# Folding quadcopter frame for 17 inch propellers

## Who it is for
- Pilots who fly long-range camera and survey craft and carry them to the site on foot. They fit their own motors and electronics.
- A specialist maker sells the bare frame through dealers, who also stock the spares. One kind of spare arm must fit all four corners.

## Volume and cost
- 400 frames a year.
- Factory cost: up to €260.

## Size and mass
- 790 mm between diagonally opposite motors.
- At least 90 mm between propeller tips (432 mm propellers).
- Folded, without motors: fits a case 600 × 300 × 200 mm inside.
- Bare frame: up to 1.2 kg.

## Loads
- Each motor: 50 N peak thrust, 25 N steady, 1.2 N m peak torque. Motor with propeller: 0.3 kg.
- Payload: 4 kg, battery included, strapped on top with 20 mm straps.

## Folding
- By hand, without tools or loose parts. No more than 15 N to release an arm.
- A folded arm stays put, even when the frame is carried on its side.
- No free play at the motors in flight.

## Must fit
- Motors: four M4 screws on a 30 mm circle.
- Flight stack and video transmitter: 30.5 mm square for M3 and 20 mm square for M2, up to 35 mm high, inside the body.
- Camera: 19 mm wide, M2 side screws.
- Two XT60 panel plugs (16 × 8.2 mm window, screws 20.4 mm apart).
- Three SMA sockets (6.5 mm hole).
- Motor leads protected along the arms.

## Environment
- Outdoors, −10 to 40 °C, dust and wet grass. No flights in rain.

# The design

## What the loads amount to

A motor sits about 310 mm from any practical fold axis, so 50 N of thrust bends an arm root with about 15 N m. Two front motors bend the body's middle with 100 N × 269 mm = 27 N m. An arm held level with its motor pulls at its pivot with about 1.1 N m: 0.3 kg × 9.81 × 0.31 m = 0.9, plus 0.2 for the arm itself.

## Design decisions

**1. Arms at 36° from the cross axis.** The tubes' axes pass the outer screws of their hinges 62 mm out and 104.5 mm fore and aft, at the corners of a long body. With 790 mm fixed, 30° brings the front and rear propellers within 62 mm of each other, and 45° brings left and right within 83 mm. At 36° the motors stand 578 mm across and 539 mm fore and aft, which leaves 107 mm.

**2. Fold axes leaning 12°.** Folded along the body, each arm reaches past the other hinge on its side. On upright axes at one height, the two tubes would meet. Hinges at two heights would solve that, but need a taller body, and two kinds of arm to keep the rotors at one height. I lean all four axes with their tops toward the tail. Front arms dip as they fold and rear arms rise, and the folded tubes pass 19 mm apart.

The lean has a price. Part of a rear motor's thrust tries to fold its arm: 50 N × sin 12° × 0.31 m = 3.2 N m. With motor torque that makes 4.4 N m for the lock.

**3. Two plates, 43 mm apart.** A single 3 mm plate with the top plate's openings has 54 mm of width left at the waist. At 27 N m it would see about 330 MPa. Two plates share the moment as push and pull: 26.9 N m / 46 mm = 585 N each, or 3.6 MPa. With 200 N of lift balanced at the middle, each plate also bends between the hinges: 100 N × 143 mm / 8 = 1.8 N m, or 22 MPa. The 43 mm also takes the 35 mm stack and gives the hinge blocks depth for their screws.

**4. Phenolic laminate for the plates.** Carbon sheet is several times stiffer, but costs far more, and the worked stress doesn't call for it. The cost aim decides. The laminate also insulates around boards and plugs. The price is a more flexible body.

**5. A one-piece fork around a deep tongue.** Interleaved knuckles would put the bending into short bearings. Here a 19.9 mm high tongue fills a 20 mm gap in a milled fork. In a front fork the bending becomes two forces 32 mm apart, about 430 N at the pivot and 480 N at the mouth. Fork and tongue are 6061-T6, hard anodised because they slide on each other.

The tongue works either way up, so one part serves all four corners. The forks need a left and a right hand.

Thrust lifts a rear tongue toward the fork's upper, thinner cheek, where 0.05 mm of gap is left. Above about 15 N the tongue would lean through it, which is 0.4 mm at the motor. So an M4 set screw in that cheek, 4 mm inside the mouth, bears on the tongue. It takes 50 N × 310 mm / 28 mm, or about 550 N, which is 112 MPa on its 2.5 mm flat end. The front forks have the same hole and leave it empty.

**6. Friction that holds a folded arm.** A second catch for the folded position would add parts. Instead, five nested disc springs press a keyed brass washer on the tongue, and the tongue on the thick cheek. At 965 N and an assumed friction of 0.2, rings of 3.5 and 3.9 mean radius hold 965 × 0.2 × 7.4 mm = 1.4 N m, against 1.1 needed. The washer can't turn, so the swinging arm doesn't unscrew the pivot.

**7. A toggle latch for the open position.** A pull pin needs clearance, and a thumb screw is slow. A bought stainless latch pulls the tongue against a set screw in the fork's wall. Its loop acts 30 mm from the pivot:
- The rear arm's 4.4 N m asks 146 N.
- The shut loop pulls with an estimated 250 N, and the latch is rated at 400 N.

The set screw takes up tolerance and wear. A twelfth of a turn changes the pull by about 100 N, so it is set by feel at the lever.

**8. Carbon tubes, 18 × 14 mm.** At the tongue's mouth the tube sees 50 N × 247 mm / 363 mm³ = 34 MPa. Aluminium tubes of this size would add about 150 g in all and use up the mass allowance. Each tube is clamped at both ends without holes or glue, so a dealer can replace it.

**9. Leads inside the arm.** They drop through a slot at the motor platform's tip into the open tube end. They then pass through a 14 mm way in the tongue and leave through the fork's open inner face.

**10. Places for the buyer's equipment.** The bottom plate has both square patterns at two stations. The top plate has six strap slots, and XT60 windows and SMA holes at the tail. Two upright 2 mm plates at the nose stand 20.4 mm apart for the camera and its rubber washers.

## Making 400 a year

- **Plates:** drilled and routed from sheet, with no tooling. Drilled corner reliefs let square tabs into routed slots.
- **Forks and tongues:** milled from bar. Die-casting tools would not pay at 1,600 tongues and 800 forks of each hand, and the gap, bore and leaning faces would still need machining.
- **Motor mounts:** slices of an extruded profile. At 1,600 a year one die saves much of the milling.
- **Standoffs:** turned, and tapped at both ends.
- **Thrust washers:** milled, and reamed for the pivot.
- **Bought:** tubes, latches with catch plates, shoulder screws, disc springs and standard screws.

## Assembly

1. Screw the catch plate to the fork and run in the stop screw.
2. Slide in the tongue. Add washer, springs and pivot screw. Run the screw down until the springs lie flat, then back until the tongue swings at 1.4 to 1.8 N m. In a rear fork, first pinch a short piece of tube in the tongue, as the clamp draws the tongue in slightly. Swing the tongue open, run in the mouth screw until it bears lightly on it, and take the piece out.
3. Fit the latch. Set the stop screw until the lever lifts with 7 to 10 N.
4. Screw the four hinges and eight standoffs to the bottom plate. Stand in the camera plates, then fit the top plate.
5. Push each tube to its shoulder and pinch it.
6. Slide the mounts flush with the tube ends. Pinch them with the frame upside down and its four platforms on equal parallels.

Every thread takes medium threadlocker.

**Service:** tubes and mounts come off with the body closed. The stop screw is reached through the gap with the arm folded. Resetting a pivot or a mouth screw means taking a plate off.

## Check against the brief

- **790 mm between motors:** met, √(578² + 539²) = 790 mm.
- **Propeller gap, 90 mm:** met, 107 mm.
- **Case, 600 × 300 × 200 mm:** met, about 495 × 242 × 162 mm over the folded mounts.
- **Mass, 1.2 kg:** met on the estimate of 1.05 kg.
- **Thrust and torque:** to be tested. The worked stresses, 34 MPa in the tubes and 22 + 3.6 = 26 MPa in the plates, leave out the notches at windows and screws, which have to be worked out first.
- **4 kg payload:** to be tested, mainly for plate flex.
- **No free play:** to be tested; met on the estimated forces. At 50 N of thrust a front pivot is pulled with 430 N against its springs' 965 N, so the tongue stays on its thick cheek. A rear tongue lies between its thick cheek and the mouth screw, which takes up the 0.05 mm: 0.05 − 0.05 = 0. Wear at that screw is to be tested. Sideways, a rear arm relies on its latch: an estimated 250 N against 146 N. The pull that goes with 7 N at the lever has to be measured.
- **Folded arm stays put:** to be tested, as it rests on friction alone.
- **Release force, 15 N:** to be tested; set to 7 to 10 N.
- **No tools or loose parts:** met.
- **One spare arm:** met; its mount is levelled when fitted.
- **35 mm stack:** met, 43 mm of room.
- **Motor, board, camera, plug, socket and strap fits:** met on hole and slot sizes: 4.5 mm on a 30 mm circle, 3.2 mm on 30.5 mm, 2.2 mm on 20 mm, 20.4 mm for the camera, 16 × 8.2 mm and 6.5 mm at the tail, 25 mm for straps. Motor screws must have low heads to tilt in past the tube, which needs a trial fit.
- **Leads protected:** met along the tube; to be tested at the hinge, where the leads bend each time the arm folds.
- **Environment:** not met yet. Metal parts are anodised, stainless, brass or blackened steel; routed laminate edges can take up moisture. Blackened screws rust in wet grass, so they must become stainless or zinc-flake coated, and the edges must be sealed. Neither is in the model yet.
- **Cost:** not costed; parts and assembly must be priced against the €260 before release. Laminate plates, the extruded mount and bought latches serve it.

Other weak spots:
- The frame must be lifted to fold the front arms, which dip below its feet.
- Only clamping keeps the mounts level, and the reliefs for the motor screws cut through their collars' sides, so the clamps' grip is to be tested.
- Moving a stop by 0.3 mm swings its arm by 0.6°.
- A rear tongue slides over its mouth screw in the last 15° or so of opening. Each 0.01 mm worn away there gives about 0.1 mm of play at the motor.
- A standoff screw at 1 N m presses about 1.7 kN on 7 mm² of laminate. That is near crushing, so this torque must come down or the standoffs must grow wider, and the new joint needs a test.

design.py (build123d, millimetres) builds the pieces and their assembly, and ends with product, the parts list, where each made piece names the folder of its shop programs. Its other words: bodies: what moves as one, the first standing still; joins: how the copies of a body hold; joints: a tree, each at 0 in the pose drawn; flexible: thin and springy; stops: copies that meet at the end of a range; order: each copy with the way it comes from, and how far; show: about six seconds of the product at work; carries: the load of its use; yearly: how many are made in a year; spec: the ratings, loads, sizes and flows of such a product; drives: what moves each axis; tools: tool points with their payload.

FILE: design.py
"""Folding carbon quadcopter frame for 17 inch propellers. The nose points to +y."""
from math import asin, atan2, cos, degrees, hypot, radians, sin, sqrt, tan

from build123d import *


# ---- Layout
WHEELBASE = 790
PLATE_T = 3
DECK_GAP = 43                    # between the plates
CAP_HEAD_H = 3                   # the frame stands on the heads of its lower cap screws
DECK_Z = CAP_HEAD_H + PLATE_T
ROOF_Z = DECK_Z + DECK_GAP
ARM_Z = DECK_Z + DECK_GAP / 2
HINGE_X, HINGE_Y = 62, 104.5     # where a tube's axis passes the outer screws of its fork
ARM_ANGLE = 36                   # from the cross axis
HINGE_LEAN = 12                  # front arms dip and rear arms rise as they fold, and so pass each other
ARMS = {"front left": (-1, 1), "front right": (1, 1), "rear left": (-1, -1), "rear right": (1, -1)}
ALONG = HINGE_X * cos(radians(ARM_ANGLE)) + HINGE_Y * sin(radians(ARM_ANGLE))
MOTOR_REACH = sqrt((WHEELBASE / 2) ** 2 - HINGE_X ** 2 - HINGE_Y ** 2 + ALONG ** 2) - ALONG

# ---- Screws
M4, M4_CORE = 4, 3.3
M3, M3_CLEAR, M3_CORE = 3, 3.2, 2.5
M2_5, M2_5_CORE = 2.5, 2.05
M2_CLEAR = 2.2
CSK_D = 5.6                      # head of ISO 10642 M2.5
PLATE_SCREW_L = 8
PLATE_THREAD_L, PLATE_DRILL_L = 6, 7.5
DRILL_POINT = 140
LEAD_IN, EDGE_BREAK, FINE_BREAK = 0.4, 0.3, 0.2

# ---- Both plates
WAIST_X, WAIST_R = 42, 20
NOSE_Y, NOSE_X, NOSE_ANGLE, NOSE_ROOT_R = 167, 19, 21, 6
NOSE_NOTCH_R = 9.5
TAIL_Y, TAIL_X = -180, 16.5
BOOM_X, BOOM_Y, BOOM_R = 25.5, -157, 15
TAIL_NOTCH = ((3.5, -167.5), (8.5, TAIL_Y))
EAR_ROOT, EAR_ROOT_R = -14, 4    # along the arm, where a rear ear leaves the tail boom
TIP_R, EAR_R = 2.5, 1
WINDOW_R = 1.2
STANDOFF_D = 5
STANDOFFS = [(side * x, y) for x, y in ((16, 160.5), (37.5, 30), (37.5, -30), (12.5, -175.5)) for side in (-1, 1)]
VENT_L, VENT_W, VENT_SLANT = 29, 5.5, 5      # the trapezoid slot for ties and leads

# ---- Top plate
STRAP_L, STRAP_W, STRAP_X, STRAP_YS = 25, 3, 34.5, (-48.5, -2.5, 49.5)
BAY_X, BAY_Y, BAY_L, BAY_W, BAY_SLANT, BAY_LAND = 17.5, -2.5, 50, 10.5, 7.5, 3
CENTRE_HOLE_D, CENTRE_HOLE_Y = 3, 1
TRIANGLE_Y, TRIANGLE_W, TRIANGLE_H = 84, 30, 32
TOP_VENTS = [(0, 64.5, 180), (0, -69.5, 0), (19, -90.5, -90), (-19, -90.5, 90), (20.5, 116, -67), (-20.5, 116, 67)]
XT60_X, XT60_Y, XT60_W, XT60_L = 13.5, -140.5, 8.2, 16      # XT60E panel plug
XT60_PITCH, XT60_HOLE_D = 20.4, 2.5
SMA_D, SMA_PITCH, SMA_Y = 6.5, 14, -161                     # SMA bulkhead socket

# ---- Bottom plate
STACK_M3, STACK_M2 = 30.5, 20    # the two square patterns of flight controllers and video transmitters
RADIO_Y = -105
FLIGHT_Y = 0
STACK_VENT = 19.5                # from a stack's centre to its four tie slots
HATCH_Y, HATCH_W, HATCH_L, HATCH_R = 73, 32, 42, 3

# ---- Camera plates
CAMERA_GAP = 20.4                # 19 mm micro camera with its two rubber washers
CAMERA_T, CAMERA_REAR_Y, CAMERA_FRONT_Y, CAMERA_R = 2, 141, 166, 1.5
CAMERA_X = (CAMERA_GAP + CAMERA_T) / 2
TAB_L, TAB_YS, TAB_PLAY = 5.5, (148.5, 160), 0.2
TAB_R, TAB_RELIEF_D, TAB_RELIEF_IN = 1.02, 1.2, 0.3         # routed corners, and the drilled reliefs that clear them
CAMERA_HOLE_Y, CAMERA_HOLE_PITCH = 155, 18                  # an M2 screw with its washer passes behind the nose standoff

# ---- Fork. Hinge coordinates: x out along the tube, y toward the waist, z along the fold axis
FORK_OUT, FORK_IN = 3, -39.5
FORK_WAIST, FORK_WALL = 17.5, -14.5
FORK_WALL_IN, FORK_PILLAR = -23, 8.5         # ends of the slanted inner face
FORK_R = 0.8
GAP_H, GAP_BACK, GAP_FLOOR = 20, -36.5, -10.5
GAP_PLAY = 0.1                   # the hard anodise takes half; the rest lies at the thin cheek, as the tongue is pressed on the thick one
GAP_Z = -GAP_PLAY / 2
GAP_R = 2.1
FORK_SCREWS = ((0, -10), (-22, -10), (-0.5, 14), (-36.5, 14))
POCKET_AT, POCKET_L, POCKET_W, POCKET_H, POCKET_R = (-13, 3.5), 17, 20, 6, 4.5      # saves weight under each plate

# ---- Pivot. The screw presses a nest of disc springs on a keyed washer, that on the tongue, and the tongue on the thick cheek.
PIVOT = (-29, 12.5)
PIVOT_D, PIVOT_PLAY, PIVOT_SHANK_L, PIVOT_THREAD_L = 4, 0.04, 30, 5.5   # ISO 7379 type shoulder screw 4 x 30, M3
PIVOT_HEAD_D, PIVOT_HEAD_H, PIVOT_KEY, PIVOT_KEY_L = 7, 3, 2, 1.8
PIVOT_NECK_D, PIVOT_NECK_L = 2.3, 1.5
PIVOT_STEP = 16                  # the shoulder ends 1 short of this step, so the screw sets the springs
NOTCH_W, NOTCH_FLOOR = 8.2, -14.5
WASHER_PLAY = 0.1                # across its slot, with room for the fork's hard anodise
WASHER_W, WASHER_TAIL, WASHER_T = NOTCH_W - WASHER_PLAY, 4, 3           # it slides in a slot of the thin cheek, cannot turn, and carries the pivot
SPRING_D, SPRING_BORE, SPRING_T, SPRING_H = 8, 4.2, 0.4, 0.6            # DIN 2093 A8, drawn at its free height
SPRINGS, SPRING_SQUEEZE = 5, 0.15
WASHER_SEAT = (GAP_H - GAP_PLAY) / 2
SPRING_SEAT = WASHER_SEAT + WASHER_T
HEAD_SEAT = SPRING_SEAT + (SPRINGS - 1) * SPRING_T + SPRING_H - SPRING_SQUEEZE

# ---- Open stop: a set screw in the fork's wall, behind the keeper. It can stand 0 to 0.8 proud, and so takes up the latch's tolerance and wear;
# a twelfth of a turn is 100 N in the loop. The key reaches it through the gap when the arm is folded.
STOP_X, STOP_L, STOP_KEY = -1, 4, 2          # ISO 4026 M4
STOP_GAP = 0.3                   # between wall and tongue
STOP_Y = GAP_FLOOR + STOP_GAP + PIVOT_PLAY   # it stands further out by the pivot's play, which the latch's pull takes up
MOUTH_Y = -4.5                   # a second such screw, in a rear fork's thin cheek, bears on the tongue that thrust lifts; front forks leave its hole empty

# ---- Tongue
TONGUE_H = GAP_H - GAP_PLAY
TONGUE_OUT, TONGUE_SIDE, TONGUE_BACK = 33, 11, GAP_FLOOR + STOP_GAP
BOSS_R, TONGUE_TAIL_ANGLE = 5, 30
LUG_XS, LUG_W, LUG_R = (10, 28.5), 9, 1.5
ROOT_R = 3.2
PINCH_Y, PINCH_BORE_D, PINCH_BORE_L, PINCH_L = 13.8, 5.8, 4, 12
PAD_Y, PAD_IN, PAD_OUT, PAD_RAMP = -13, 9.5, 31, 2
SLIT_W, SLIT_SAW_D, SLIT_FLOOR, SLIT_END = 0.8, 40, 7.5, -1
LEAD_D = 14                      # way for the motor leads
RING_BORE = 6                    # countersinks keep the friction on the rim of the boss

# ---- Tube
TUBE_D, TUBE_BORE, TUBE_L = 18, 14, 308
TUBE_SEAT_D = TUBE_D + 0.04      # close on the ground tube, so that pinching hardly draws the tongue in
TUBE_IN = -12.5

# ---- Motor mount, about the point where the rotor axis meets the tube's axis
COLLAR_D, COLLAR_L = 21, 30
NECK_W, NECK_R = 15, 3
TABLE_Z, TABLE_T, TABLE_D = 16, 3.5, 38
BEAK_X, BEAK_R = 17, 8
MOTOR_PCD, MOTOR_HOLE_D, MOTOR_RELIEF_D = 30, 4.5, 7.2      # 4720 class motor: 4 x M4 on a 30 mm circle; a low-head screw (DIN 7984) tilts in past the tube, and its key clears it
LEAD_SLOT_X, LEAD_SLOT_RIM, LEAD_SLOT_R = 16.5, 1.5, 2.1    # the slot follows the beak, and leaves an even rim
KEEL_W, KEEL_Z, KEEL_R = 8, -16, 0.5
KEEL_SCREW_PITCH, KEEL_SCREW_Z = 16.5, -13.2

# ---- Toggle latch. Its coordinates: x along the arm from the lever's rivet, y up from the pad, z along the rivet
LATCH_X = 10.8
LATCH_T, LEVER_W, LEVER_PLAY = 0.8, 10, 0.1
RIVET_Y, RIVET_D, RIVET_HEAD_D, RIVET_HEAD_H = 5.3, 2.4, 4, 0.6
EYE = (8.4, 4.6)                 # the loop pulls on a line 0.65 under the rivet, which holds the lever shut
LEVER_NOSE_R, LEVER_WEB, LEVER_KNEE, LEVER_TIP = 3, (1.5, 8.4), (19, 4.5), (24.5, 5)
LEVER_FOOT, LEVER_TIP_R = (14, 17.5), 4
BASE_EAR_R, BASE_END = 2.5, 19
BASE_HOLE_XS, BASE_HOLE_D, BASE_SCREW_L = (5.5, 15.5), 2.7, 4
BASE_SCREW_XS = [x + (BASE_HOLE_D - M2_5) / 2 for x in BASE_HOLE_XS]    # the screws already bear on their holes, so the base cannot slip and lose the preload
WIRE_D, LOOP_W, LOOP_STUB, LOOP_R = 2, 14, 4.5, 2
KEEPER_X, KEEPER_T, KEEPER_PITCH, KEEPER_EAR_R, KEEPER_SCREW_L = -5.5, 1.2, 9.5, 4, 5
KEEPER_SCREWS = [(KEEPER_X, way * KEEPER_PITCH / 2) for way in (-1, 1)]
HOOK_X, HOOK_R, HOOK_W, HOOK_TIP = 7.3, 2, 9, 3.3           # from the keeper's screws
HOOK_CENTRE = (KEEPER_X + HOOK_X - LATCH_X, PAD_Y - FORK_WALL + KEEPER_T + HOOK_R)
LOOP_STRETCH = 0.15              # loop and hook spring so far and pull with 250 N, against 146 N from a rear arm; drawn unsprung, so far into the hook
LEVER_SHIFT = -LEVER_PLAY / 2    # the pull draws the lever against its rivet and the loop against its eyes, and so they lie: no play is left to take up
STUB = (EYE[0] + 2 * LEVER_SHIFT, EYE[1])
LOOP_L = hypot(STUB[0] - HOOK_CENTRE[0], STUB[1] - HOOK_CENTRE[1]) - (HOOK_R - WIRE_D / 2) - LOOP_STRETCH
LOOP_SLOPE = degrees(atan2(STUB[1] - HOOK_CENTRE[1], STUB[0] - HOOK_CENTRE[0]))

# ---- Ranges and loads
PEAK_THRUST, PEAK_TORQUE, PAYLOAD_KG = 50, 1.2, 4           # N and N m of one motor; the payload includes the battery
FOLD = 118
LEVER_OPEN, LOOP_BACK = 146, -160

DOWN = (Align.CENTER, Align.CENTER, Align.MAX)
UP = (Align.CENTER, Align.CENTER, Align.MIN)


# ======== Places

def arm_plane(side, end):
    """Level, on the tube's axis at the fork; x points out along the tube."""
    return Plane((side * HINGE_X, end * HINGE_Y, ARM_Z), x_dir=(side * cos(radians(ARM_ANGLE)), end * sin(radians(ARM_ANGLE)), 0), z_dir=(0, 0, 1))


def hinge_place(side, end):
    """Hinge coordinates. The front right and rear left hinges lie upside down."""
    return arm_plane(side, end).location * Rot(X=side * HINGE_LEAN + (180 if side == end else 0))


def fork_face(hand, way):
    """Where a fork meets a plate, in hinge coordinates; z points out of the fork. hand: 1 left, -1 right."""
    z = way * DECK_GAP / 2 / cos(radians(HINGE_LEAN))
    return Plane((0, 0, z), x_dir=(1, 0, 0), z_dir=(0, -way * hand * sin(radians(HINGE_LEAN)), way * cos(radians(HINGE_LEAN))))


def on_ear(end, level, x, y):
    """A point of a right-hand ear, given along and across its arm. level: 1 top plate, -1 bottom plate."""
    across = y + end * level * DECK_GAP / 2 * tan(radians(HINGE_LEAN))
    point = arm_plane(1, end).from_local_coords((x, -end * across))
    return point.X, point.Y


def ear_holes(level):
    return [(side * x, y) for side, end in ARMS.values() for x, y in (on_ear(end, level, *screw) for screw in FORK_SCREWS)]


def crossing(a, b, c, d):
    """Where the lines a-b and c-d meet."""
    t = ((c[0] - a[0]) * (d[1] - c[1]) - (c[1] - a[1]) * (d[0] - c[0])) / ((b[0] - a[0]) * (d[1] - c[1]) - (b[1] - a[1]) * (d[0] - c[0]))
    return a[0] + t * (b[0] - a[0]), a[1] + t * (b[1] - a[1])


def rounded(corners):
    """A face from corners (x, y, radius)."""
    with BuildSketch() as shape:
        Polygon(*[c[:2] for c in corners], align=None)
        for x, y, radius in corners:
            if radius:
                fillet(shape.vertices().sort_by_distance((x, y))[0], radius)
    face = shape.face()
    return face if face.normal_at().Z > 0 else -face


def both_sides(corners):
    return corners + [(-x, y, radius) for x, y, radius in corners[::-1]]



def plate_outline(level):
    inner, outer = (y / cos(radians(HINGE_LEAN)) for y in (FORK_WALL, FORK_WAIST))
    rear, front = ([on_ear(end, level, x, y) for x, y in ((EAR_ROOT, inner), (FORK_OUT, inner), (FORK_OUT, outer), (EAR_ROOT, outer))] for end in (-1, 1))
    waist, boom = ((WAIST_X, 0), (WAIST_X, 1)), ((BOOM_X, 0), (BOOM_X, 1))
    cheek = ((NOSE_X, NOSE_Y), (NOSE_X + tan(radians(NOSE_ANGLE)), NOSE_Y - 1))
    with BuildSketch() as outline:
        add(rounded(both_sides([
            (*TAIL_NOTCH[0], TIP_R), (*TAIL_NOTCH[1], TIP_R), (TAIL_X, TAIL_Y, TIP_R), (BOOM_X, BOOM_Y, BOOM_R),
            (*crossing(rear[0], rear[3], *boom), BOOM_R), (*rear[0], EAR_ROOT_R), (*rear[1], EAR_R), (*rear[2], EAR_R),
            (*crossing(rear[2], rear[3], *waist), WAIST_R), (*crossing(front[2], front[3], *waist), WAIST_R),
            (*front[2], EAR_R), (*front[1], EAR_R), (*crossing(front[0], front[1], *cheek), NOSE_ROOT_R), (NOSE_X, NOSE_Y, TIP_R)])))
        with Locations((0, NOSE_Y)):
            Circle(NOSE_NOTCH_R, mode=Mode.SUBTRACT)
        fillet(outline.vertices().sort_by_distance((0, NOSE_Y))[:2], TIP_R)
    return outline.face()


def vent():
    return rounded(both_sides([(VENT_L / 2, -VENT_W / 2, WINDOW_R), (VENT_L / 2 - VENT_SLANT, VENT_W / 2, WINDOW_R)]))


def bay():
    return rounded(both_sides([(BAY_L / 2, -BAY_W / 2, WINDOW_R), (BAY_L / 2, BAY_LAND - BAY_W / 2, WINDOW_R), (BAY_L / 2 - BAY_SLANT, BAY_W / 2, WINDOW_R)]))


def box_window(width, length, radius):
    return rounded(both_sides([(width / 2, -length / 2, radius), (width / 2, length / 2, radius)]))


def tab_slots():
    return [(side * CAMERA_X, y, 0) for side in (-1, 1) for y in TAB_YS]


def tab_reliefs():
    """Drilled corners that let a square tab into a routed slot."""
    return [(x + i * ((CAMERA_T + TAB_PLAY) / 2 - TAB_RELIEF_IN), y + j * ((TAB_L + TAB_PLAY) / 2 - TAB_RELIEF_IN)) for x, y, _ in tab_slots() for i in (-1, 1) for j in (-1, 1)]


def plate_windows(level):
    """name: (shape, [(x, y, turn), ...])"""
    windows = {"camera tab slot": (box_window(CAMERA_T + TAB_PLAY, TAB_L + TAB_PLAY, TAB_R), tab_slots())}
    if level > 0:
        triangle = rounded([(-TRIANGLE_W / 2, 0, WINDOW_R), (TRIANGLE_W / 2, 0, WINDOW_R), (0, TRIANGLE_H, WINDOW_R)])
        return windows | {
            "strap slot": (box_window(STRAP_W, STRAP_L, WINDOW_R), [(side * STRAP_X, y, 0) for side in (-1, 1) for y in STRAP_YS]),
            "tie slot": (vent(), TOP_VENTS),
            "waist window": (bay(), [(side * BAY_X, BAY_Y, side * 90) for side in (-1, 1)]),
            "nose window": (triangle, [(0, TRIANGLE_Y, 0)]),
            "XT60 window": (box_window(XT60_W, XT60_L, WINDOW_R), [(side * XT60_X, XT60_Y, 0) for side in (-1, 1)])}
    around = ((0, -STACK_VENT, 0), (STACK_VENT, 0, 90), (0, STACK_VENT, 180), (-STACK_VENT, 0, -90))
    return windows | {
        "tie slot": (vent(), [(x, centre + y, turn) for centre in (RADIO_Y, FLIGHT_Y) for x, y, turn in around]),
        "hatch": (box_window(HATCH_W, HATCH_L, HATCH_R), [(0, HATCH_Y, 0)])}


def plate_holes(level):
    """diameter: [(x, y), ...]"""
    holes = {TAB_RELIEF_D: tab_reliefs(), M3_CLEAR: ear_holes(level) + STANDOFFS}
    if level > 0:
        return holes | {
            XT60_HOLE_D: [(side * XT60_X, XT60_Y + way * XT60_PITCH / 2) for side in (-1, 1) for way in (-1, 1)],
            CENTRE_HOLE_D: [(0, CENTRE_HOLE_Y)],
            SMA_D: [(k * SMA_PITCH, SMA_Y) for k in (-1, 0, 1)]}
    for d, pitch in ((M3_CLEAR, STACK_M3), (M2_CLEAR, STACK_M2)):
        holes[d] = holes.get(d, []) + [(i * pitch / 2, centre + j * pitch / 2) for centre in (RADIO_Y, FLIGHT_Y) for i in (-1, 1) for j in (-1, 1)]
    return holes


def plate(level):
    outline, windows = plate_outline(level), plate_windows(level)
    with BuildPart() as part:
        with BuildSketch():
            add(outline)
            for shape, places in windows.values():
                with Locations([Location((x, y), turn) for x, y, turn in places]):
                    add(shape, mode=Mode.SUBTRACT)
            for d, places in plate_holes(level).items():
                with Locations(places):
                    Circle(d / 2, mode=Mode.SUBTRACT)
        extrude(amount=PLATE_T)
    return part.part


def make_top_plate():
    return plate(1)


def make_bottom_plate():
    return plate(-1)


def camera_profile():
    """x runs with the frame's y from the plate's rear edge; y is up from its middle."""
    length, shoulder = CAMERA_FRONT_Y - CAMERA_REAR_Y, (DECK_GAP - TAB_PLAY) / 2
    edge = [(0, shoulder, CAMERA_R)]
    for y in TAB_YS:
        rear, front = (y - CAMERA_REAR_Y + way * TAB_L / 2 for way in (-1, 1))
        edge += [(rear, shoulder, TAB_R), (rear, shoulder + PLATE_T, EDGE_BREAK), (front, shoulder + PLATE_T, EDGE_BREAK), (front, shoulder, TAB_R)]
    edge.append((length, shoulder, CAMERA_R))
    return rounded(edge + [(x, -y, radius) for x, y, radius in edge[::-1]])


def camera_holes():
    """diameter: [(x, y), ...]: the camera's screws, and drilled reliefs at the roots of the tabs."""
    return {M2_CLEAR: [(CAMERA_HOLE_Y - CAMERA_REAR_Y, way * CAMERA_HOLE_PITCH / 2) for way in (-1, 1)],
            TAB_RELIEF_D: [(y - CAMERA_REAR_Y + i * (TAB_L / 2 + TAB_RELIEF_IN), way * ((DECK_GAP - TAB_PLAY) / 2 + TAB_RELIEF_IN))
                           for way in (-1, 1) for y in TAB_YS for i in (-1, 1)]}


def make_camera_plate():
    profile = camera_profile()
    with BuildPart() as part:
        with BuildSketch():
            add(profile)
            for d, places in camera_holes().items():
                with Locations(places):
                    Circle(d / 2, mode=Mode.SUBTRACT)
        extrude(amount=CAMERA_T)
    return part.part


def make_standoff():
    with BuildPart() as part:
        Cylinder(STANDOFF_D / 2, DECK_GAP, align=UP)
        chamfer(part.edges().filter_by(GeomType.CIRCLE), EDGE_BREAK)
        for face in (Plane.XY.offset(DECK_GAP), Plane.XY.reverse()):
            with Locations(face):
                tapped_hole(M3, M3_CORE, PLATE_THREAD_L, PLATE_DRILL_L)
    return part.part


# ======== Hinge

def tapped_hole(d, core, thread, drilled):
    """A blind tapped hole at the current places, with the drill's point."""
    with BuildPart(mode=Mode.PRIVATE) as hole:
        with BuildSketch(Plane.XZ):
            Polygon((0, 0), (0, -drilled - core / 2 / tan(radians(DRILL_POINT / 2))), (core / 2, -drilled), (core / 2, -thread), (d / 2, -thread), (d / 2, 0), align=None)
        revolve(axis=Axis.Z)
    add(hole.part, mode=Mode.SUBTRACT)


def fork_outline(lean=0):
    """Square to the fold axis, or on a face that leans to it."""
    corners = ((FORK_OUT, FORK_WALL), (FORK_OUT, FORK_WAIST), (FORK_IN, FORK_WAIST), (FORK_IN, FORK_PILLAR), (FORK_WALL_IN, FORK_WALL))
    return rounded([(x, y / cos(radians(lean)), FORK_R) for x, y in corners])


def keyed_outline(width):
    """The thrust washer or its slot, about the pivot."""
    with BuildSketch() as outline, Locations((0, -WASHER_TAIL / 2)):
        SlotCenterToCenter(WASHER_TAIL, width, rotation=90)
    return outline.face()


def make_left_fork():
    outline, slot = fork_outline(), keyed_outline(NOTCH_W)
    with BuildPart() as part:
        extrude(outline, DECK_GAP, both=True)
        for way in (1, -1):
            split(bisect_by=fork_face(1, way), keep=Keep.BOTTOM)
        chamfer(part.faces().filter_by(fork_face(1, 1)).edges(), EDGE_BREAK)
        # gap for the tongue, with lead-ins at its mouth and rim; it breaks through the inner face and lets the motor leads in
        with BuildSketch(Plane.XZ.offset(-GAP_FLOOR)):
            with Locations((GAP_BACK, GAP_Z)):
                RectangleRounded(2 * (FORK_OUT - GAP_BACK), GAP_H, GAP_R, align=(Align.MIN, Align.CENTER))
            with Locations((FORK_OUT - EDGE_BREAK / 2, GAP_Z)):
                Trapezoid(GAP_H + 2 * EDGE_BREAK, EDGE_BREAK, 45, rotation=90)
        extrude(amount=GAP_FLOOR - FORK_WAIST, mode=Mode.SUBTRACT)
        with BuildSketch(Plane.XZ.offset(-FORK_WAIST)), Locations((GAP_BACK - EDGE_BREAK, GAP_Z)):
            RectangleRounded(2 * (FORK_OUT - GAP_BACK), GAP_H + 2 * EDGE_BREAK, GAP_R + EDGE_BREAK, align=(Align.MIN, Align.CENTER))
        extrude(amount=EDGE_BREAK, taper=45, mode=Mode.SUBTRACT)
        # pivot: notch for the head and slot for the washer in the thin cheek, reamed seat and thread in the thick one
        with BuildSketch(Plane.XY.offset(NOTCH_FLOOR)):
            SlotCenterPoint((PIVOT[0], FORK_WAIST), PIVOT, NOTCH_W)
        extrude(amount=-DECK_GAP, mode=Mode.SUBTRACT)
        with BuildSketch(), Locations(PIVOT):
            add(slot)
        extrude(amount=-DECK_GAP, mode=Mode.SUBTRACT)
        with Locations(PIVOT):
            Cylinder(PIVOT_D / 2, PIVOT_STEP, align=UP, mode=Mode.SUBTRACT)
            Cylinder(M3 / 2, DECK_GAP, align=UP, mode=Mode.SUBTRACT)
        for way in (1, -1):
            with Locations(fork_face(1, way)), Locations([(x, way * y) for x, y in FORK_SCREWS]):
                tapped_hole(M3, M3_CORE, PLATE_THREAD_L, PLATE_DRILL_L)
            with BuildSketch(fork_face(1, way)), Locations((POCKET_AT[0], way * POCKET_AT[1])):
                RectangleRounded(POCKET_L, POCKET_W, POCKET_R)
            extrude(amount=-POCKET_H, mode=Mode.SUBTRACT)
        # mouth screw, through the thin cheek
        with Locations((STOP_X, MOUTH_Y)):
            Cylinder(M4 / 2, DECK_GAP, align=DOWN, mode=Mode.SUBTRACT)
        # keeper screws and stop screw
        with Locations(Plane.XZ.offset(-FORK_WALL)):
            with Locations(KEEPER_SCREWS):
                CounterSinkHole(M2_5 / 2, CSK_D / 2 - KEEPER_T, GAP_FLOOR - FORK_WALL, 90)
            with Locations((STOP_X, 0)):
                Hole(M4 / 2, GAP_FLOOR - FORK_WALL)
    return part.part


def make_right_fork():
    left = make_left_fork()
    with BuildPart() as part:
        mirror(left, about=Plane.XY)
    return part.part


def tongue_outline():
    slant = radians(TONGUE_TAIL_ANGLE)
    heel = (PIVOT[0] - BOSS_R * cos(slant), PIVOT[1] - BOSS_R * sin(slant))
    first, second = ((x - LUG_W / 2, x + LUG_W / 2) for x in LUG_XS)
    body = rounded([
        (*heel, 0), (heel[0] + (heel[1] - TONGUE_BACK) * tan(slant), TONGUE_BACK, LUG_R),
        (PAD_IN - PAD_RAMP, TONGUE_BACK, ROOT_R), (PAD_IN, PAD_Y, 1), (PAD_OUT, PAD_Y, 1), (TONGUE_OUT, TONGUE_BACK, 1),
        (TONGUE_OUT, FORK_WAIST, LUG_R), (second[0], FORK_WAIST, LUG_R), (second[0], TONGUE_SIDE, ROOT_R), (first[1], TONGUE_SIDE, ROOT_R),
        (first[1], FORK_WAIST, LUG_R), (first[0], FORK_WAIST, LUG_R), (first[0], TONGUE_SIDE, ROOT_R), (PIVOT[0], TONGUE_SIDE, 0)])
    with BuildSketch() as outline:
        add(body)
        with Locations(PIVOT):
            Circle(BOSS_R)
        fillet(outline.vertices().sort_by_distance((PIVOT[0] + BOSS_R, TONGUE_SIDE))[0], ROOT_R)
    return outline.face()


def make_tongue():
    outline, half = tongue_outline(), TONGUE_H / 2
    with BuildPart() as part:
        extrude(outline, half, both=True)
        chamfer(part.faces().filter_by(Plane.XY).edges(), EDGE_BREAK)
        with Locations(Plane.YZ.offset(TONGUE_OUT)):
            CounterSinkHole(TUBE_SEAT_D / 2, TUBE_SEAT_D / 2 + LEAD_IN, TONGUE_OUT - TUBE_IN, 90)
            Hole(LEAD_D / 2)
        with Locations(PIVOT), Locations(Plane.XY.offset(half), Plane.XY.reverse().offset(half)):
            CounterSinkHole(PIVOT_D / 2, RING_BORE / 2, half, 90)
        # pinch screws: clearance below the slit, thread above it
        with Locations([(x, PINCH_Y) for x in LUG_XS]):
            with Locations(Plane.XY.reverse().offset(half)):
                CounterSinkHole(PINCH_BORE_D / 2, PINCH_BORE_D / 2 + FINE_BREAK, PINCH_BORE_L, 90)
                Hole(M3_CLEAR / 2, half)
            with Locations(Plane.XY.offset(half)):
                CounterSinkHole(M3 / 2, M3 / 2 + EDGE_BREAK, half, 90)
        with BuildSketch():
            SlotCenterPoint((TONGUE_OUT, SLIT_FLOOR + SLIT_SAW_D / 2), (SLIT_END, SLIT_FLOOR + SLIT_SAW_D / 2), SLIT_SAW_D)
        extrude(amount=SLIT_W / 2, both=True, mode=Mode.SUBTRACT)
        with Locations(Plane.XZ.offset(-PAD_Y)), Locations([(LATCH_X + x, 0) for x in BASE_SCREW_XS]):
            Cylinder(M2_5 / 2, -PAD_Y, align=DOWN, mode=Mode.SUBTRACT)
    return part.part


def make_pivot_screw():
    """Bought shoulder screw: the head's underside lies at z = 0 and the shank points to -z."""
    shank, neck, tip = -PIVOT_SHANK_L, -PIVOT_SHANK_L - PIVOT_NECK_L, -PIVOT_SHANK_L - PIVOT_NECK_L - PIVOT_THREAD_L
    r = (PIVOT_D - PIVOT_PLAY) / 2
    with BuildPart() as part:
        with BuildSketch(Plane.XZ):
            Polygon((0, tip), (M3 / 2 - LEAD_IN, tip), (M3 / 2, tip + LEAD_IN), (M3 / 2, neck), (PIVOT_NECK_D / 2, neck), (PIVOT_NECK_D / 2, shank),
                    (r - FINE_BREAK, shank), (r, shank + FINE_BREAK), (r, 0), (PIVOT_HEAD_D / 2, 0), (PIVOT_HEAD_D / 2, PIVOT_HEAD_H - EDGE_BREAK),
                    (PIVOT_HEAD_D / 2 - EDGE_BREAK, PIVOT_HEAD_H), (0, PIVOT_HEAD_H), align=None)
        revolve(axis=Axis.Z)
        hex_socket(PIVOT_HEAD_H, PIVOT_KEY, PIVOT_KEY_L)
    return part.part


def make_thrust_washer():
    """Its friction face lies at z = 0."""
    outline = keyed_outline(WASHER_W)
    with BuildPart() as part:
        with BuildSketch():
            add(outline)
        extrude(amount=WASHER_T)
        chamfer(part.faces().sort_by(Axis.Z)[0].edges(), FINE_BREAK)
        with Locations((0, 0, WASHER_T)):
            CounterSinkHole(PIVOT_D / 2, PIVOT_D / 2 + EDGE_BREAK, WASHER_T, 90)
    return part.part


def make_disc_spring():
    """Its outer rim lies at z = 0."""
    with BuildPart() as part:
        with BuildSketch(Plane.XZ):
            Polygon((SPRING_D / 2, 0), (SPRING_D / 2, SPRING_T), (SPRING_BORE / 2, SPRING_H), (SPRING_BORE / 2, SPRING_H - SPRING_T), align=None)
        revolve(axis=Axis.Z)
    return part.part


# ======== Arm

def make_arm_tube():
    with BuildPart() as part:
        with BuildSketch(Plane.YZ):
            Circle(TUBE_D / 2)
            Circle(TUBE_BORE / 2, mode=Mode.SUBTRACT)
        extrude(amount=TUBE_L)
    return part.part


def mount_section():
    """Collar, neck and keel, seen along the tube."""
    under = TABLE_Z - TABLE_T
    with BuildSketch() as section:
        Circle(COLLAR_D / 2)
        Rectangle(NECK_W, under, align=(Align.CENTER, Align.MIN))
        Rectangle(KEEL_W, -KEEL_Z, align=(Align.CENTER, Align.MAX))
        with Locations((0, under)):
            Rectangle(TABLE_D + 2, TABLE_T, align=(Align.CENTER, Align.MIN))
        fillet([v for v in section.vertices() if abs(abs(v.X) - NECK_W / 2) < 0.01], NECK_R)
        fillet([v for v in section.vertices() if abs(abs(v.X) - KEEL_W / 2) < 0.01], KEEL_R)
    return section.face()


def table_outline(inset=0):
    slope = asin((TABLE_D / 2 - BEAK_R) / BEAK_X)
    wide, narrow = ((x + r * sin(slope), r * cos(slope)) for x, r in ((0, TABLE_D / 2 - inset), (BEAK_X, BEAK_R - inset)))
    with BuildSketch() as outline:
        with BuildLine():
            ThreePointArc(wide, (inset - TABLE_D / 2, 0), (wide[0], -wide[1]))
            Line((wide[0], -wide[1]), (narrow[0], -narrow[1]))
            ThreePointArc((narrow[0], -narrow[1]), (BEAK_X + BEAK_R - inset, 0), narrow)
            Line(narrow, wide)
        make_face()
    return outline.face()


def lead_slot():
    inside = table_outline(LEAD_SLOT_RIM)
    with BuildSketch() as slot:
        add(inside)
        split(bisect_by=Plane.YZ.offset(LEAD_SLOT_X))
        fillet(slot.vertices().group_by(Axis.X)[0], LEAD_SLOT_R)
    return slot.face()


MOTOR_HOLES = [(MOTOR_PCD / 2 * cos(radians(a)), MOTOR_PCD / 2 * sin(radians(a))) for a in range(45, 360, 90)]


def make_motor_mount():
    section, table, slot, under = mount_section(), table_outline(), lead_slot(), TABLE_Z - TABLE_T
    with BuildPart() as part:
        with BuildSketch(Plane.YZ):
            add(section)
        extrude(amount=COLLAR_L / 2, both=True)
        split(bisect_by=Plane.XY.offset(under), keep=Keep.BOTTOM)
        with BuildSketch(Plane.XY.offset(under)):
            add(table)
            add(slot, mode=Mode.SUBTRACT)
        extrude(amount=TABLE_T)
        chamfer(part.faces().sort_by(Axis.Z)[-1].edges(), EDGE_BREAK)
        with Locations(Plane.YZ.offset(-COLLAR_L / 2).reverse()):
            CounterSinkHole(TUBE_SEAT_D / 2, TUBE_SEAT_D / 2 + LEAD_IN, COLLAR_L, 90)
        with Locations([(x, y, TABLE_Z) for x, y in MOTOR_HOLES]):
            CounterSinkHole(MOTOR_HOLE_D / 2, MOTOR_HOLE_D / 2 + FINE_BREAK, TABLE_T, 90)
        with Locations([(x, y, under) for x, y in MOTOR_HOLES]):
            Cylinder(MOTOR_RELIEF_D / 2, under - KEEL_Z, align=DOWN, mode=Mode.SUBTRACT)
        Box(COLLAR_L, SLIT_W, -KEEL_Z, align=DOWN, mode=Mode.SUBTRACT)
        with Locations(Plane.XZ.offset(KEEL_W / 2)), Locations([(way * KEEL_SCREW_PITCH / 2, KEEL_SCREW_Z) for way in (-1, 1)]):
            Cylinder(M3_CLEAR / 2, KEEL_W / 2, align=DOWN, mode=Mode.SUBTRACT)
            Cylinder(M3 / 2, KEEL_W, align=DOWN, mode=Mode.SUBTRACT)
    return part.part


# ======== Bought toggle latch

def make_latch_base():
    width = LEVER_W - 2 * (LATCH_T + LEVER_PLAY)
    with BuildPart() as part:
        with BuildSketch():
            Rectangle(2 * BASE_EAR_R, RIVET_Y, align=(Align.CENTER, Align.MIN))
            with Locations((0, RIVET_Y)):
                Circle(BASE_EAR_R)
            with Locations((0, 0)):
                Rectangle(BASE_END, LATCH_T, align=(Align.MIN, Align.MIN))
        extrude(amount=width / 2, both=True)
        with Locations((0, LATCH_T)):
            Box(2 * BASE_EAR_R, 2 * RIVET_Y, width - 2 * LATCH_T, align=(Align.CENTER, Align.MIN, Align.CENTER), mode=Mode.SUBTRACT)
        with Locations(Plane.XZ), Locations([(x, 0) for x in BASE_HOLE_XS]):
            Cylinder(BASE_HOLE_D / 2, LATCH_T, align=DOWN, mode=Mode.SUBTRACT)
        with Locations((0, RIVET_Y)):
            Cylinder(RIVET_D / 2, LEVER_W + 2 * LEVER_PLAY)
            with Locations([(0, 0, way * (LEVER_W / 2 + LEVER_PLAY + RIVET_HEAD_H / 2)) for way in (-1, 1)]):
                Cylinder(RIVET_HEAD_D / 2, RIVET_HEAD_H)
        rims = part.edges().filter_by(GeomType.CIRCLE).group_by(Axis.Z)
        fillet(rims[0] + rims[-1], RIVET_HEAD_H - 0.1)
    return part.part


def make_latch_lever():
    lip = Plane((LEVER_KNEE[0] - LATCH_T / 2, LEVER_KNEE[1], 0), x_dir=(LEVER_TIP[0] - LEVER_KNEE[0], LEVER_TIP[1] - LEVER_KNEE[1], 0),
                z_dir=(LEVER_TIP[1] - LEVER_KNEE[1], LEVER_KNEE[0] - LEVER_TIP[0], 0))
    heel = tuple(lip.from_local_coords((LEVER_TIP[0] - LEVER_KNEE[0] - LEVER_TIP_R, 0, LATCH_T)))[:2]
    with BuildPart() as part:
        with BuildSketch():
            Polygon((LEVER_WEB[0], RIVET_Y - LEVER_NOSE_R), (LEVER_FOOT[0], 0), (LEVER_FOOT[1], 0), heel, LEVER_KNEE, LEVER_WEB, align=None)
        extrude(amount=LEVER_W / 2, both=True)
        fillet(part.faces().sort_by(Axis.Y)[-1].edges().sort_by(SortBy.LENGTH)[-2:], LATCH_T)
        with BuildSketch():
            with Locations((0, RIVET_Y)):
                Circle(LEVER_NOSE_R - 0.3)
            with Locations((LEVER_WEB[0], RIVET_Y - LEVER_NOSE_R)):
                Rectangle(LEVER_WEB[0], LEVER_NOSE_R, align=(Align.MAX, Align.MIN))
        extrude(amount=LEVER_W / 2, both=True)
        with BuildSketch():
            Polygon((-LEVER_NOSE_R, 0), (heel[0], 0), heel, (LEVER_KNEE[0], LEVER_KNEE[1] - LATCH_T), (LEVER_WEB[0], LEVER_WEB[1] - LATCH_T),
                    LEVER_WEB, (-LEVER_NOSE_R, LEVER_WEB[1]), align=None)
        extrude(amount=LEVER_W / 2 - LATCH_T, both=True, mode=Mode.SUBTRACT)
        with BuildSketch(lip) as finger:
            Rectangle(LEVER_TIP[0] - LEVER_KNEE[0], LEVER_W, align=(Align.MIN, Align.CENTER))
            fillet(finger.vertices().group_by(Axis.X)[-1], LEVER_TIP_R)
        extrude(amount=LATCH_T)
        with Locations((0, RIVET_Y)):
            Cylinder((RIVET_D + LEVER_PLAY) / 2, LEVER_W, mode=Mode.SUBTRACT)
        with Locations(EYE):
            Cylinder((WIRE_D + LEVER_PLAY) / 2, LEVER_W, mode=Mode.SUBTRACT)
    return part.part


def make_latch_loop():
    """Its two ends lie on the z axis, and its bar toward -x."""
    half = LOOP_W / 2
    with BuildPart() as part:
        with BuildLine(Plane.XZ) as path:
            FilletPolyline((0, half - LOOP_STUB), (0, half), (-LOOP_L, half), (-LOOP_L, -half), (0, -half), (0, LOOP_STUB - half), radius=LOOP_R)
        with BuildSketch(Plane.XY.offset(half - LOOP_STUB)):
            Circle(WIRE_D / 2)
        sweep(path=path.line)
    return part.part


def make_keeper():
    """Its two screws lie on the z axis; y is up from the fork's wall."""
    top, ear = KEEPER_T + 2 * HOOK_R, KEEPER_PITCH / 2 + KEEPER_EAR_R
    half = [(-KEEPER_EAR_R, ear, KEEPER_EAR_R), (KEEPER_EAR_R - 1, ear, KEEPER_EAR_R - 0.3), (KEEPER_EAR_R + 0.7, HOOK_W / 2, HOOK_R), (HOOK_X, HOOK_W / 2, 0)]
    foot = rounded(half + [(x, -y, radius) for x, y, radius in half[::-1]])
    with BuildPart() as part:
        with BuildSketch(Plane.XZ):
            add(foot)
        extrude(amount=-KEEPER_T)
        with BuildSketch(), Locations((HOOK_X, KEEPER_T + HOOK_R)):
            Circle(HOOK_R + KEEPER_T)
            Circle(HOOK_R, mode=Mode.SUBTRACT)
            Rectangle(top, 2 * top, align=(Align.MAX, Align.CENTER), mode=Mode.SUBTRACT)
        extrude(amount=HOOK_W / 2, both=True)
        with BuildSketch(Plane.XZ.offset(-top)) as tip, Locations((HOOK_X, 0)):
            Rectangle(HOOK_TIP, HOOK_W, align=(Align.MAX, Align.CENTER))
            fillet(tip.vertices().group_by(Axis.X)[0], HOOK_TIP - 0.3)
        extrude(amount=-KEEPER_T)
        with Locations(Plane.XZ.offset(-KEEPER_T).reverse()), GridLocations(0, KEEPER_PITCH, 1, 2):
            CounterSinkHole(M2_5 / 2, CSK_D / 2, KEEPER_T + 1, 90)
    return part.part


# ======== Bought screws

def hex_socket(top, key, depth):
    with BuildPart(mode=Mode.PRIVATE) as socket:
        with BuildSketch(Plane.XY.offset(top)):
            RegularPolygon(key / 2, 6, major_radius=False)
        extrude(amount=-depth)
    add(socket.part, mode=Mode.SUBTRACT)


def make_cap_screw(length):
    """ISO 4762 M3"""
    with BuildPart() as part:
        Cylinder(5.5 / 2, CAP_HEAD_H, align=UP)
        fillet(part.edges().sort_by(Axis.Z)[-1], 0.3)
        Cylinder(M3 / 2, length, align=DOWN)
        chamfer(part.edges().sort_by(Axis.Z)[0], 0.35)
        hex_socket(CAP_HEAD_H, 2.5, 1.6)
    return part.part


def make_button_screw(d, length):
    """ISO 7380"""
    head, height, key = {M3: (5.7, 1.65, 2), M2_5: (4.7, 1.4, 1.5)}[d]
    with BuildPart() as part:
        with BuildSketch(Plane.XZ):
            with BuildLine():
                Polyline((0.65 * key, height), (0, height), (0, -length), (d / 2 - 0.3, -length), (d / 2, 0.3 - length), (d / 2, 0), (head / 2, 0), (head / 2, 0.25))
                RadiusArc((head / 2, 0.25), (0.65 * key, height), -head / 2)
            make_face()
        revolve(axis=Axis.Z)
        hex_socket(height, key, 1)
    return part.part


def make_stop_screw():
    """ISO 4026 M4; the tongue bears on its socket end, or at a rear fork's mouth on its flat end."""
    with BuildPart() as part:
        Cylinder(M4 / 2, STOP_L, align=DOWN)
        chamfer(part.edges().sort_by(Axis.Z)[0], 0.5)
        hex_socket(0, STOP_KEY, 1.5)
    return part.part


def make_keeper_screw():
    """ISO 10642 M2.5"""
    with BuildPart() as part:
        Cone(M2_5 / 2, CSK_D / 2, (CSK_D - M2_5) / 2, align=DOWN)
        Cylinder(M2_5 / 2, KEEPER_SCREW_L, align=DOWN)
        chamfer(part.edges().sort_by(Axis.Z)[0], 0.25)
        hex_socket(0, 1.5, 1.1)
    return part.part

# ======== Assembly

HINGES = [hinge_place(*arm) for arm in ARMS.values()]
HANDS = [-side for side, end in ARMS.values()]
MOUNTS = [arm_plane(*arm).location * Pos(MOTOR_REACH, 0, 0) for arm in ARMS.values()]
LATCHES = [hinge * Location((LATCH_X, PAD_Y, 0), (180, 0, 0)) for hinge in HINGES]
KEEPERS = [hinge * Location((KEEPER_X, FORK_WALL, 0), (180, 0, 0)) for hinge in HINGES]
OVER, OUTWARD = Rot(X=180), Rot(X=-90)
PIVOTS = [hinge * Pos(*PIVOT) * Rot(Y=90 + 90 * hand) for hinge, hand in zip(HINGES, HANDS)]      # z points to the thin cheek

if __name__ == "__main__":
    left_fork, right_fork, tongue, pivot_screw = make_left_fork(), make_right_fork(), make_tongue(), make_pivot_screw()
    washer, spring, stop_screw = make_thrust_washer(), make_disc_spring(), make_stop_screw()
    camera_plate, standoff, tube, mount = make_camera_plate(), make_standoff(), make_arm_tube(), make_motor_mount()
    latch_base, lever, loop, keeper = make_latch_base(), make_latch_lever(), make_latch_loop(), make_keeper()
    fork_screw, pinch_screw, button_screw = make_cap_screw(PLATE_SCREW_L), make_cap_screw(PINCH_L), make_button_screw(M3, PLATE_SCREW_L)
    latch_screw, keeper_screw = make_button_screw(M2_5, BASE_SCREW_L), make_keeper_screw()
    assembly = Compound(children=[
        Location((0, 0, CAP_HEAD_H)) * make_bottom_plate(),  # Bottom plate-1
        Location((0, 0, ROOF_Z)) * make_top_plate(),  # Top plate-1
        *[Plane.YZ.location * Pos(CAMERA_REAR_Y, ARM_Z, side * CAMERA_X - CAMERA_T / 2) * camera_plate for side in (-1, 1)],  # Camera plate
        *[Pos(x, y, DECK_Z) * standoff for x, y in STANDOFFS],  # Standoff
        *[hinge * left_fork for hinge, hand in zip(HINGES, HANDS) if hand > 0],  # Left fork
        *[hinge * right_fork for hinge, hand in zip(HINGES, HANDS) if hand < 0],  # Right fork
        *[hinge * tongue for hinge in HINGES],  # Tongue
        *[pivot * Pos(Z=WASHER_SEAT) * washer for pivot in PIVOTS],  # Thrust washer
        *[pivot * Pos(Z=SPRING_SEAT + k * SPRING_T) * spring for pivot in PIVOTS for k in range(SPRINGS)],  # Disc spring
        *[pivot * Pos(Z=HEAD_SEAT) * pivot_screw for pivot in PIVOTS],  # Pivot screw
        *[hinge * Pos(STOP_X, STOP_Y) * OUTWARD * stop_screw for hinge in HINGES],  # Stop screw
        *[hinge * Pos(STOP_X, MOUTH_Y) * Rot(Y=90 + 90 * hand) * Pos(Z=TONGUE_H / 2 + STOP_L) * stop_screw for hinge, hand in zip(HINGES[2:], HANDS[2:])],  # Stop screw
        *[hinge * Pos(TUBE_IN, 0, 0) * tube for hinge in HINGES],  # Arm tube
        *[place * mount for place in MOUNTS],  # Motor mount
        *[latch * latch_base for latch in LATCHES],  # Latch base
        *[latch * Pos(LEVER_SHIFT, 0) * lever for latch in LATCHES],  # Latch lever
        *[latch * Location(STUB, LOOP_SLOPE) * loop for latch in LATCHES],  # Latch loop
        *[place * keeper for place in KEEPERS],  # Keeper
        *[latch * Pos(x, LATCH_T) * OUTWARD * latch_screw for latch in LATCHES for x in BASE_SCREW_XS],  # Latch screw
        *[place * Pos(0, KEEPER_T, way * KEEPER_PITCH / 2) * OUTWARD * keeper_screw for place in KEEPERS for way in (-1, 1)],  # Keeper screw
        *[hinge * Pos(x, PINCH_Y, PINCH_BORE_L - TONGUE_H / 2) * OVER * pinch_screw for hinge in HINGES for x in LUG_XS],  # Tongue screw
        *[place * Pos(way * KEEL_SCREW_PITCH / 2, -KEEL_W / 2, KEEL_SCREW_Z) * Rot(X=90) * button_screw for place in MOUNTS for way in (-1, 1)],  # Mount screw
        *[Pos(x, y, CAP_HEAD_H) * OVER * fork_screw for x, y in ear_holes(-1)],  # Fork screw
        *[Pos(x, y, ROOF_Z + PLATE_T) * fork_screw for x, y in ear_holes(1)],  # Fork screw
        *[Pos(x, y, CAP_HEAD_H) * OVER * button_screw for x, y in STANDOFFS],  # Standoff screw
        *[Pos(x, y, ROOF_Z + PLATE_T) * button_screw for x, y in STANDOFFS],  # Standoff screw
    ])


# ======== Product

def spot(place, *point):
    return list((place * Pos(*point)).position)


def heading(place, *way):
    return list((place * Pos(*way)).position - place.position)


def copies(name, first, count):
    return [f"{name}-{k}" for k in range(first, first + count)]


def pair(name, arm):
    return copies(name, 2 * arm - 1, 2)


def loop_angle(lever):
    """The loop's turn in the lever, with the lever lifted so far and the loop's bar lying just over the keeper."""
    turn = radians(lever)
    eye_y = RIVET_Y + (STUB[0] - LEVER_SHIFT) * sin(turn) + (STUB[1] - RIVET_Y) * cos(turn)
    return round(degrees(asin((eye_y - HOOK_CENTRE[1]) / LOOP_L)) - LOOP_SLOPE - lever, 1)


def all_arms(**angles):
    return {f"{name} {joint}": angle for name in ARMS for joint, angle in angles.items()}


FORKS = ["Left fork-1", "Right fork-1", "Left fork-2", "Right fork-2"]
FOLD_STOPS = [11, 15, 19, 23]    # a folded tube is laid against a screw head on the other ear of its side; the pivot's friction keeps it from falling there
UNHOOKED = dict(lever=95, loop=-140)
bodies, joints, joins, stops, hinge_steps, arm_steps = {"frame": ["Bottom plate-1"]}, [], [], [], [], []
for n, (name, (side, end)) in enumerate(ARMS.items(), 1):
    hinge, latch, fork = HINGES[n - 1], LATCHES[n - 1], FORKS[n - 1]
    out, away, along = heading(hinge, 1, 0, 0), heading(latch, 0, 1, 0), heading(hinge, 0, 0, 1)
    waist, thin_side = heading(hinge, 0, 1, 0), heading(PIVOTS[n - 1], 0, 0, 1)
    bodies[f"{name} arm"] = [f"{piece}-{n}" for piece in ("Tongue", "Arm tube", "Motor mount", "Latch base")] + [
        copy for piece in ("Tongue screw", "Mount screw", "Latch screw") for copy in pair(piece, n)]
    bodies[f"{name} latch lever"] = [f"Latch lever-{n}"]
    bodies[f"{name} latch loop"] = [f"Latch loop-{n}"]
    joins += [[f"Arm tube-{n}", f"Tongue-{n}", "clamp"], [f"Arm tube-{n}", f"Motor mount-{n}", "clamp"]]
    joints += [
        # the pivot's friction holds the arm wherever it is put, and the latch locks it open; a front arm dips below the feet
        {"name": f"{name} fold", "type": "hinge", "on": "frame", "moves": f"{name} arm", "at": spot(hinge, *PIVOT), "axis": along, "range": [0, FOLD],
         "after": {f"{name} {joint}": angle for joint, angle in UNHOOKED.items()}, "holds_by": [f"Thrust washer-{n}", f"Tongue-{n}"], "lifted": end > 0},
        # the lever moves first: it passes centre at 9 degrees, and pushes the loop's bar out from under the hook
        {"name": f"{name} lever", "type": "hinge", "on": f"{name} arm", "moves": f"{name} latch lever", "at": spot(latch, LEVER_SHIFT, RIVET_Y), "axis": heading(latch, 0, 0, 1),
         "range": [0, LEVER_OPEN], "holds_by": [f"Latch loop-{n}", f"Keeper-{n}"]},
        # the loop is a free bail: it turns in its eyes as the lever moves, and is then lifted off the keeper
        {"name": f"{name} loop", "type": "hinge", "on": f"{name} latch lever", "moves": f"{name} latch loop", "at": spot(latch, *STUB), "axis": heading(latch, 0, 0, 1),
         "range": [LOOP_BACK, 0], "slack": True}]
    stops += [{"joint": f"{name} fold", "at": 0, "between": [f"Tongue-{n}", f"Stop screw-{n}"]},
              {"joint": f"{name} fold", "at": FOLD, "between": [f"Arm tube-{n}", f"Fork screw-{FOLD_STOPS[n - 1]}"]},
              {"joint": f"{name} lever", "at": 0, "between": [f"Latch lever-{n}", f"Tongue-{n}"]},
              {"joint": f"{name} lever", "at": LEVER_OPEN, "between": [f"Latch lever-{n}", f"Latch base-{n}"]}]
    hinge_steps += [
        {"group": f"{name} hinge", "steps": [
            {"put": [fork]},
            {"put": [f"Keeper-{n}"], "from": away, "travel": 10},
            {"put": pair("Keeper screw", n), "from": away, "travel": 15},
            {"put": [f"Stop screw-{n}"], "from": waist, "travel": 35},
            {"put": [f"Tongue-{n}"], "from": waist, "travel": 35},
            *[{"put": [copy], "from": thin_side, "travel": 20} for copy in [f"Thrust washer-{n}", *copies("Disc spring", SPRINGS * (n - 1) + 1, SPRINGS)]],
            # run down until the springs lie flat, then turned back until the tongue swings at 1.4 to 1.8 N m
            {"put": [f"Pivot screw-{n}"], "from": thin_side, "travel": 50},
            # the mouth screw of a rear fork, run in until it bears lightly on the open tongue, with a short piece of tube pinched in that
            *([{"put": [f"Stop screw-{n + 2}"], "from": thin_side, "travel": 20}] if end < 0 else []),
            {"put": [f"{piece}-{n}" for piece in ("Latch base", "Latch lever", "Latch loop")],
             "turn": {"at": spot(latch * Location(STUB, LOOP_SLOPE), -LOOP_L, 0), "axis": heading(latch, 0, 0, 1), "angle": 90},
             "path": [heading(latch, -7, 0, 0), heading(latch, 0, 15, 0)]},
            # then the stop screw is set, until the shut lever lifts with 7 to 10 N at its tip
            {"put": pair("Latch screw", n), "from": away, "travel": 15, "aside": {f"Latch lever-{n}": heading(latch, -22, 40, 0)}}]}]
    arm_steps += [
        {"put": [f"Arm tube-{n}"], "from": out, "travel": 55},
        {"put": pair("Tongue screw", n), "from": heading(hinge, 0, 0, -1), "travel": 25},
        # slid on flush with the tube's end, and pinched while the frame lies upside down with its four platforms on equal parallels
        {"put": [f"Motor mount-{n}"], "from": out, "travel": 40},
        {"put": pair("Mount screw", n), "from": heading(MOUNTS[n - 1], 0, -1, 0), "travel": 25}]

LATCH = "toggle latch 40 mm, stainless, 400 N"
CARBON = {"material": "phenolic laminate", "finish": "#484646 plastic"}
BLACK = {"material": "aluminium 6061-T6", "finish": "black anodised"}
product = {
    "name": "Folding carbon quadcopter frame, 790 mm",
    "yearly": 400,
    "pieces": {
        "Top plate": {"folder": "top_plate", **CARBON},
        "Bottom plate": {"folder": "bottom_plate", **CARBON},
        "Camera plate": {"folder": "camera_plate", **CARBON},
        "Standoff": {"folder": "standoff", **BLACK},
        "Left fork": {"folder": "left_fork", **BLACK},
        "Right fork": {"folder": "right_fork", **BLACK},
        "Tongue": {"folder": "tongue", **BLACK},
        "Motor mount": {"folder": "motor_mount", **BLACK},
        "Thrust washer": {"folder": "thrust_washer", "material": "brass C360", "finish": "brass"},
        "Pivot screw": {"bought": "shoulder screw ISO 7379 type, 4 x 30, M3, class 12.9", "material": "alloy steel 42CrMo4", "finish": "blackened steel", "grams": 4,
                        "threads": [{"male": True, "d": M3, "pitch": 0.5, "from": [0, 0, -PIVOT_SHANK_L - PIVOT_NECK_L], "to": [0, 0, -PIVOT_SHANK_L - PIVOT_NECK_L - PIVOT_THREAD_L]}]},
        "Arm tube": {"bought": "roll-wrapped 3K carbon fibre tube 18 x 14 x 308, ground", "material": "carbon fibre", "finish": CARBON["finish"], "grams": 47},
        "Disc spring": {"bought": "disc spring DIN 2093 A8, 8 x 4.2 x 0.4, stainless", "material": "stainless spring steel 301", "finish": "stainless steel", "grams": 0.11, "flexible": True},
        "Latch base": {"bought": LATCH, "material": "stainless steel 304", "finish": "stainless steel", "grams": 1.9},
        "Latch lever": {"bought": LATCH, "material": "stainless steel 304", "finish": "stainless steel", "grams": 2.6},
        "Latch loop": {"bought": LATCH, "material": "stainless spring steel 301", "finish": "stainless steel", "grams": 1.3},
        "Keeper": {"bought": "catch plate for toggle latch 40 mm, stainless", "material": "stainless steel 304", "finish": "stainless steel", "grams": 2.1},
        "Stop screw": {"bought": "ISO4026 M4x4", "finish": "blackened steel"},
        "Latch screw": {"bought": "ISO7380 M2.5x4", "finish": "stainless steel"},
        "Keeper screw": {"bought": "ISO10642 M2.5x5", "finish": "blackened steel"},
        "Tongue screw": {"bought": "ISO4762 M3x12", "finish": "blackened steel"},
        "Mount screw": {"bought": "ISO7380 M3x8", "finish": "stainless steel"},
        "Fork screw": {"bought": "ISO4762 M3x8", "finish": "blackened steel"},
        "Standoff screw": {"bought": "ISO7380 M3x8", "finish": "stainless steel"}},
    "bodies": bodies,
    "joins": joins,
    "joints": joints,
    "stops": stops,
    "drives": [],                 # sold bare: every axis is moved by hand
    "tools": [{"on": "Top plate-1", "at": [0, 0, ROOF_Z + PLATE_T], "payload_kg": PAYLOAD_KG}],
    # Every thread takes medium threadlocker. N m: plate screws 1, tube clamps 0.6, latch and keeper 0.4; pivot and stop screws are set before it cures.
    "order": [
        *hinge_steps,
        {"put": ["Bottom plate-1"]},
        *[{"put": [f"@{name} hinge"], "from": [0, 0, 1], "travel": 20} for name in ARMS],
        {"put": copies("Fork screw", 1, 16), "from": [0, 0, -1], "travel": 15},
        {"put": copies("Standoff", 1, 8), "from": [0, 0, 1], "travel": 50},
        {"put": copies("Standoff screw", 1, 8), "from": [0, 0, -1], "travel": 15},
        {"put": copies("Camera plate", 1, 2), "from": [0, 0, 1], "travel": 55},
        {"put": ["Top plate-1"], "from": [0, 0, 1], "travel": 20},
        {"put": copies("Fork screw", 17, 16) + copies("Standoff screw", 9, 8), "from": [0, 0, 1], "travel": 15},
        *arm_steps],
    "show": [
        *[{"move": all_arms(lever=angle, loop=loop_angle(angle)), "seconds": 0.2} for angle in (30, 60, 95, 130)],
        {"move": all_arms(loop=UNHOOKED["loop"]), "seconds": 0.2},
        {"move": all_arms(lever=UNHOOKED["lever"]), "seconds": 0.2},
        {"move": all_arms(fold=FOLD), "seconds": 1.9},
        {"move": all_arms(fold=0), "seconds": 1.9},
        {"move": all_arms(lever=130), "seconds": 0.2},
        *[{"move": all_arms(lever=angle, loop=loop_angle(angle)), "seconds": 0.2} for angle in (130, 95, 60, 30)],
        {"move": all_arms(lever=0, loop=0), "seconds": 0.2}],
    "carries": [{"on": ["Top plate-1"], "newtons": 10 * PAYLOAD_KG}],
    "spec": {
        "grams": 1050,
        "mates": [["Motor mount-1", f"PCD {MOTOR_PCD}"], ["Bottom plate-1", f"holes {STACK_M3}"]],
        "loads": [{"on": f"Motor mount-{n}", "newtons": PEAK_THRUST, "way": [0, 0, 1], "at": spot(place, 0, 0, TABLE_Z)} for n, place in enumerate(MOUNTS, 1)]
        # a rear arm's latch bears the motor's torque and the part of the thrust that the leaning axis turns into folding
        + [{"joint": f"{name} fold", "newton_metres": round(PEAK_TORQUE + PEAK_THRUST * sin(radians(HINGE_LEAN)) * (MOTOR_REACH - PIVOT[0]) / 1000, 1)}
           for name, (side, end) in ARMS.items() if end < 0]},
}
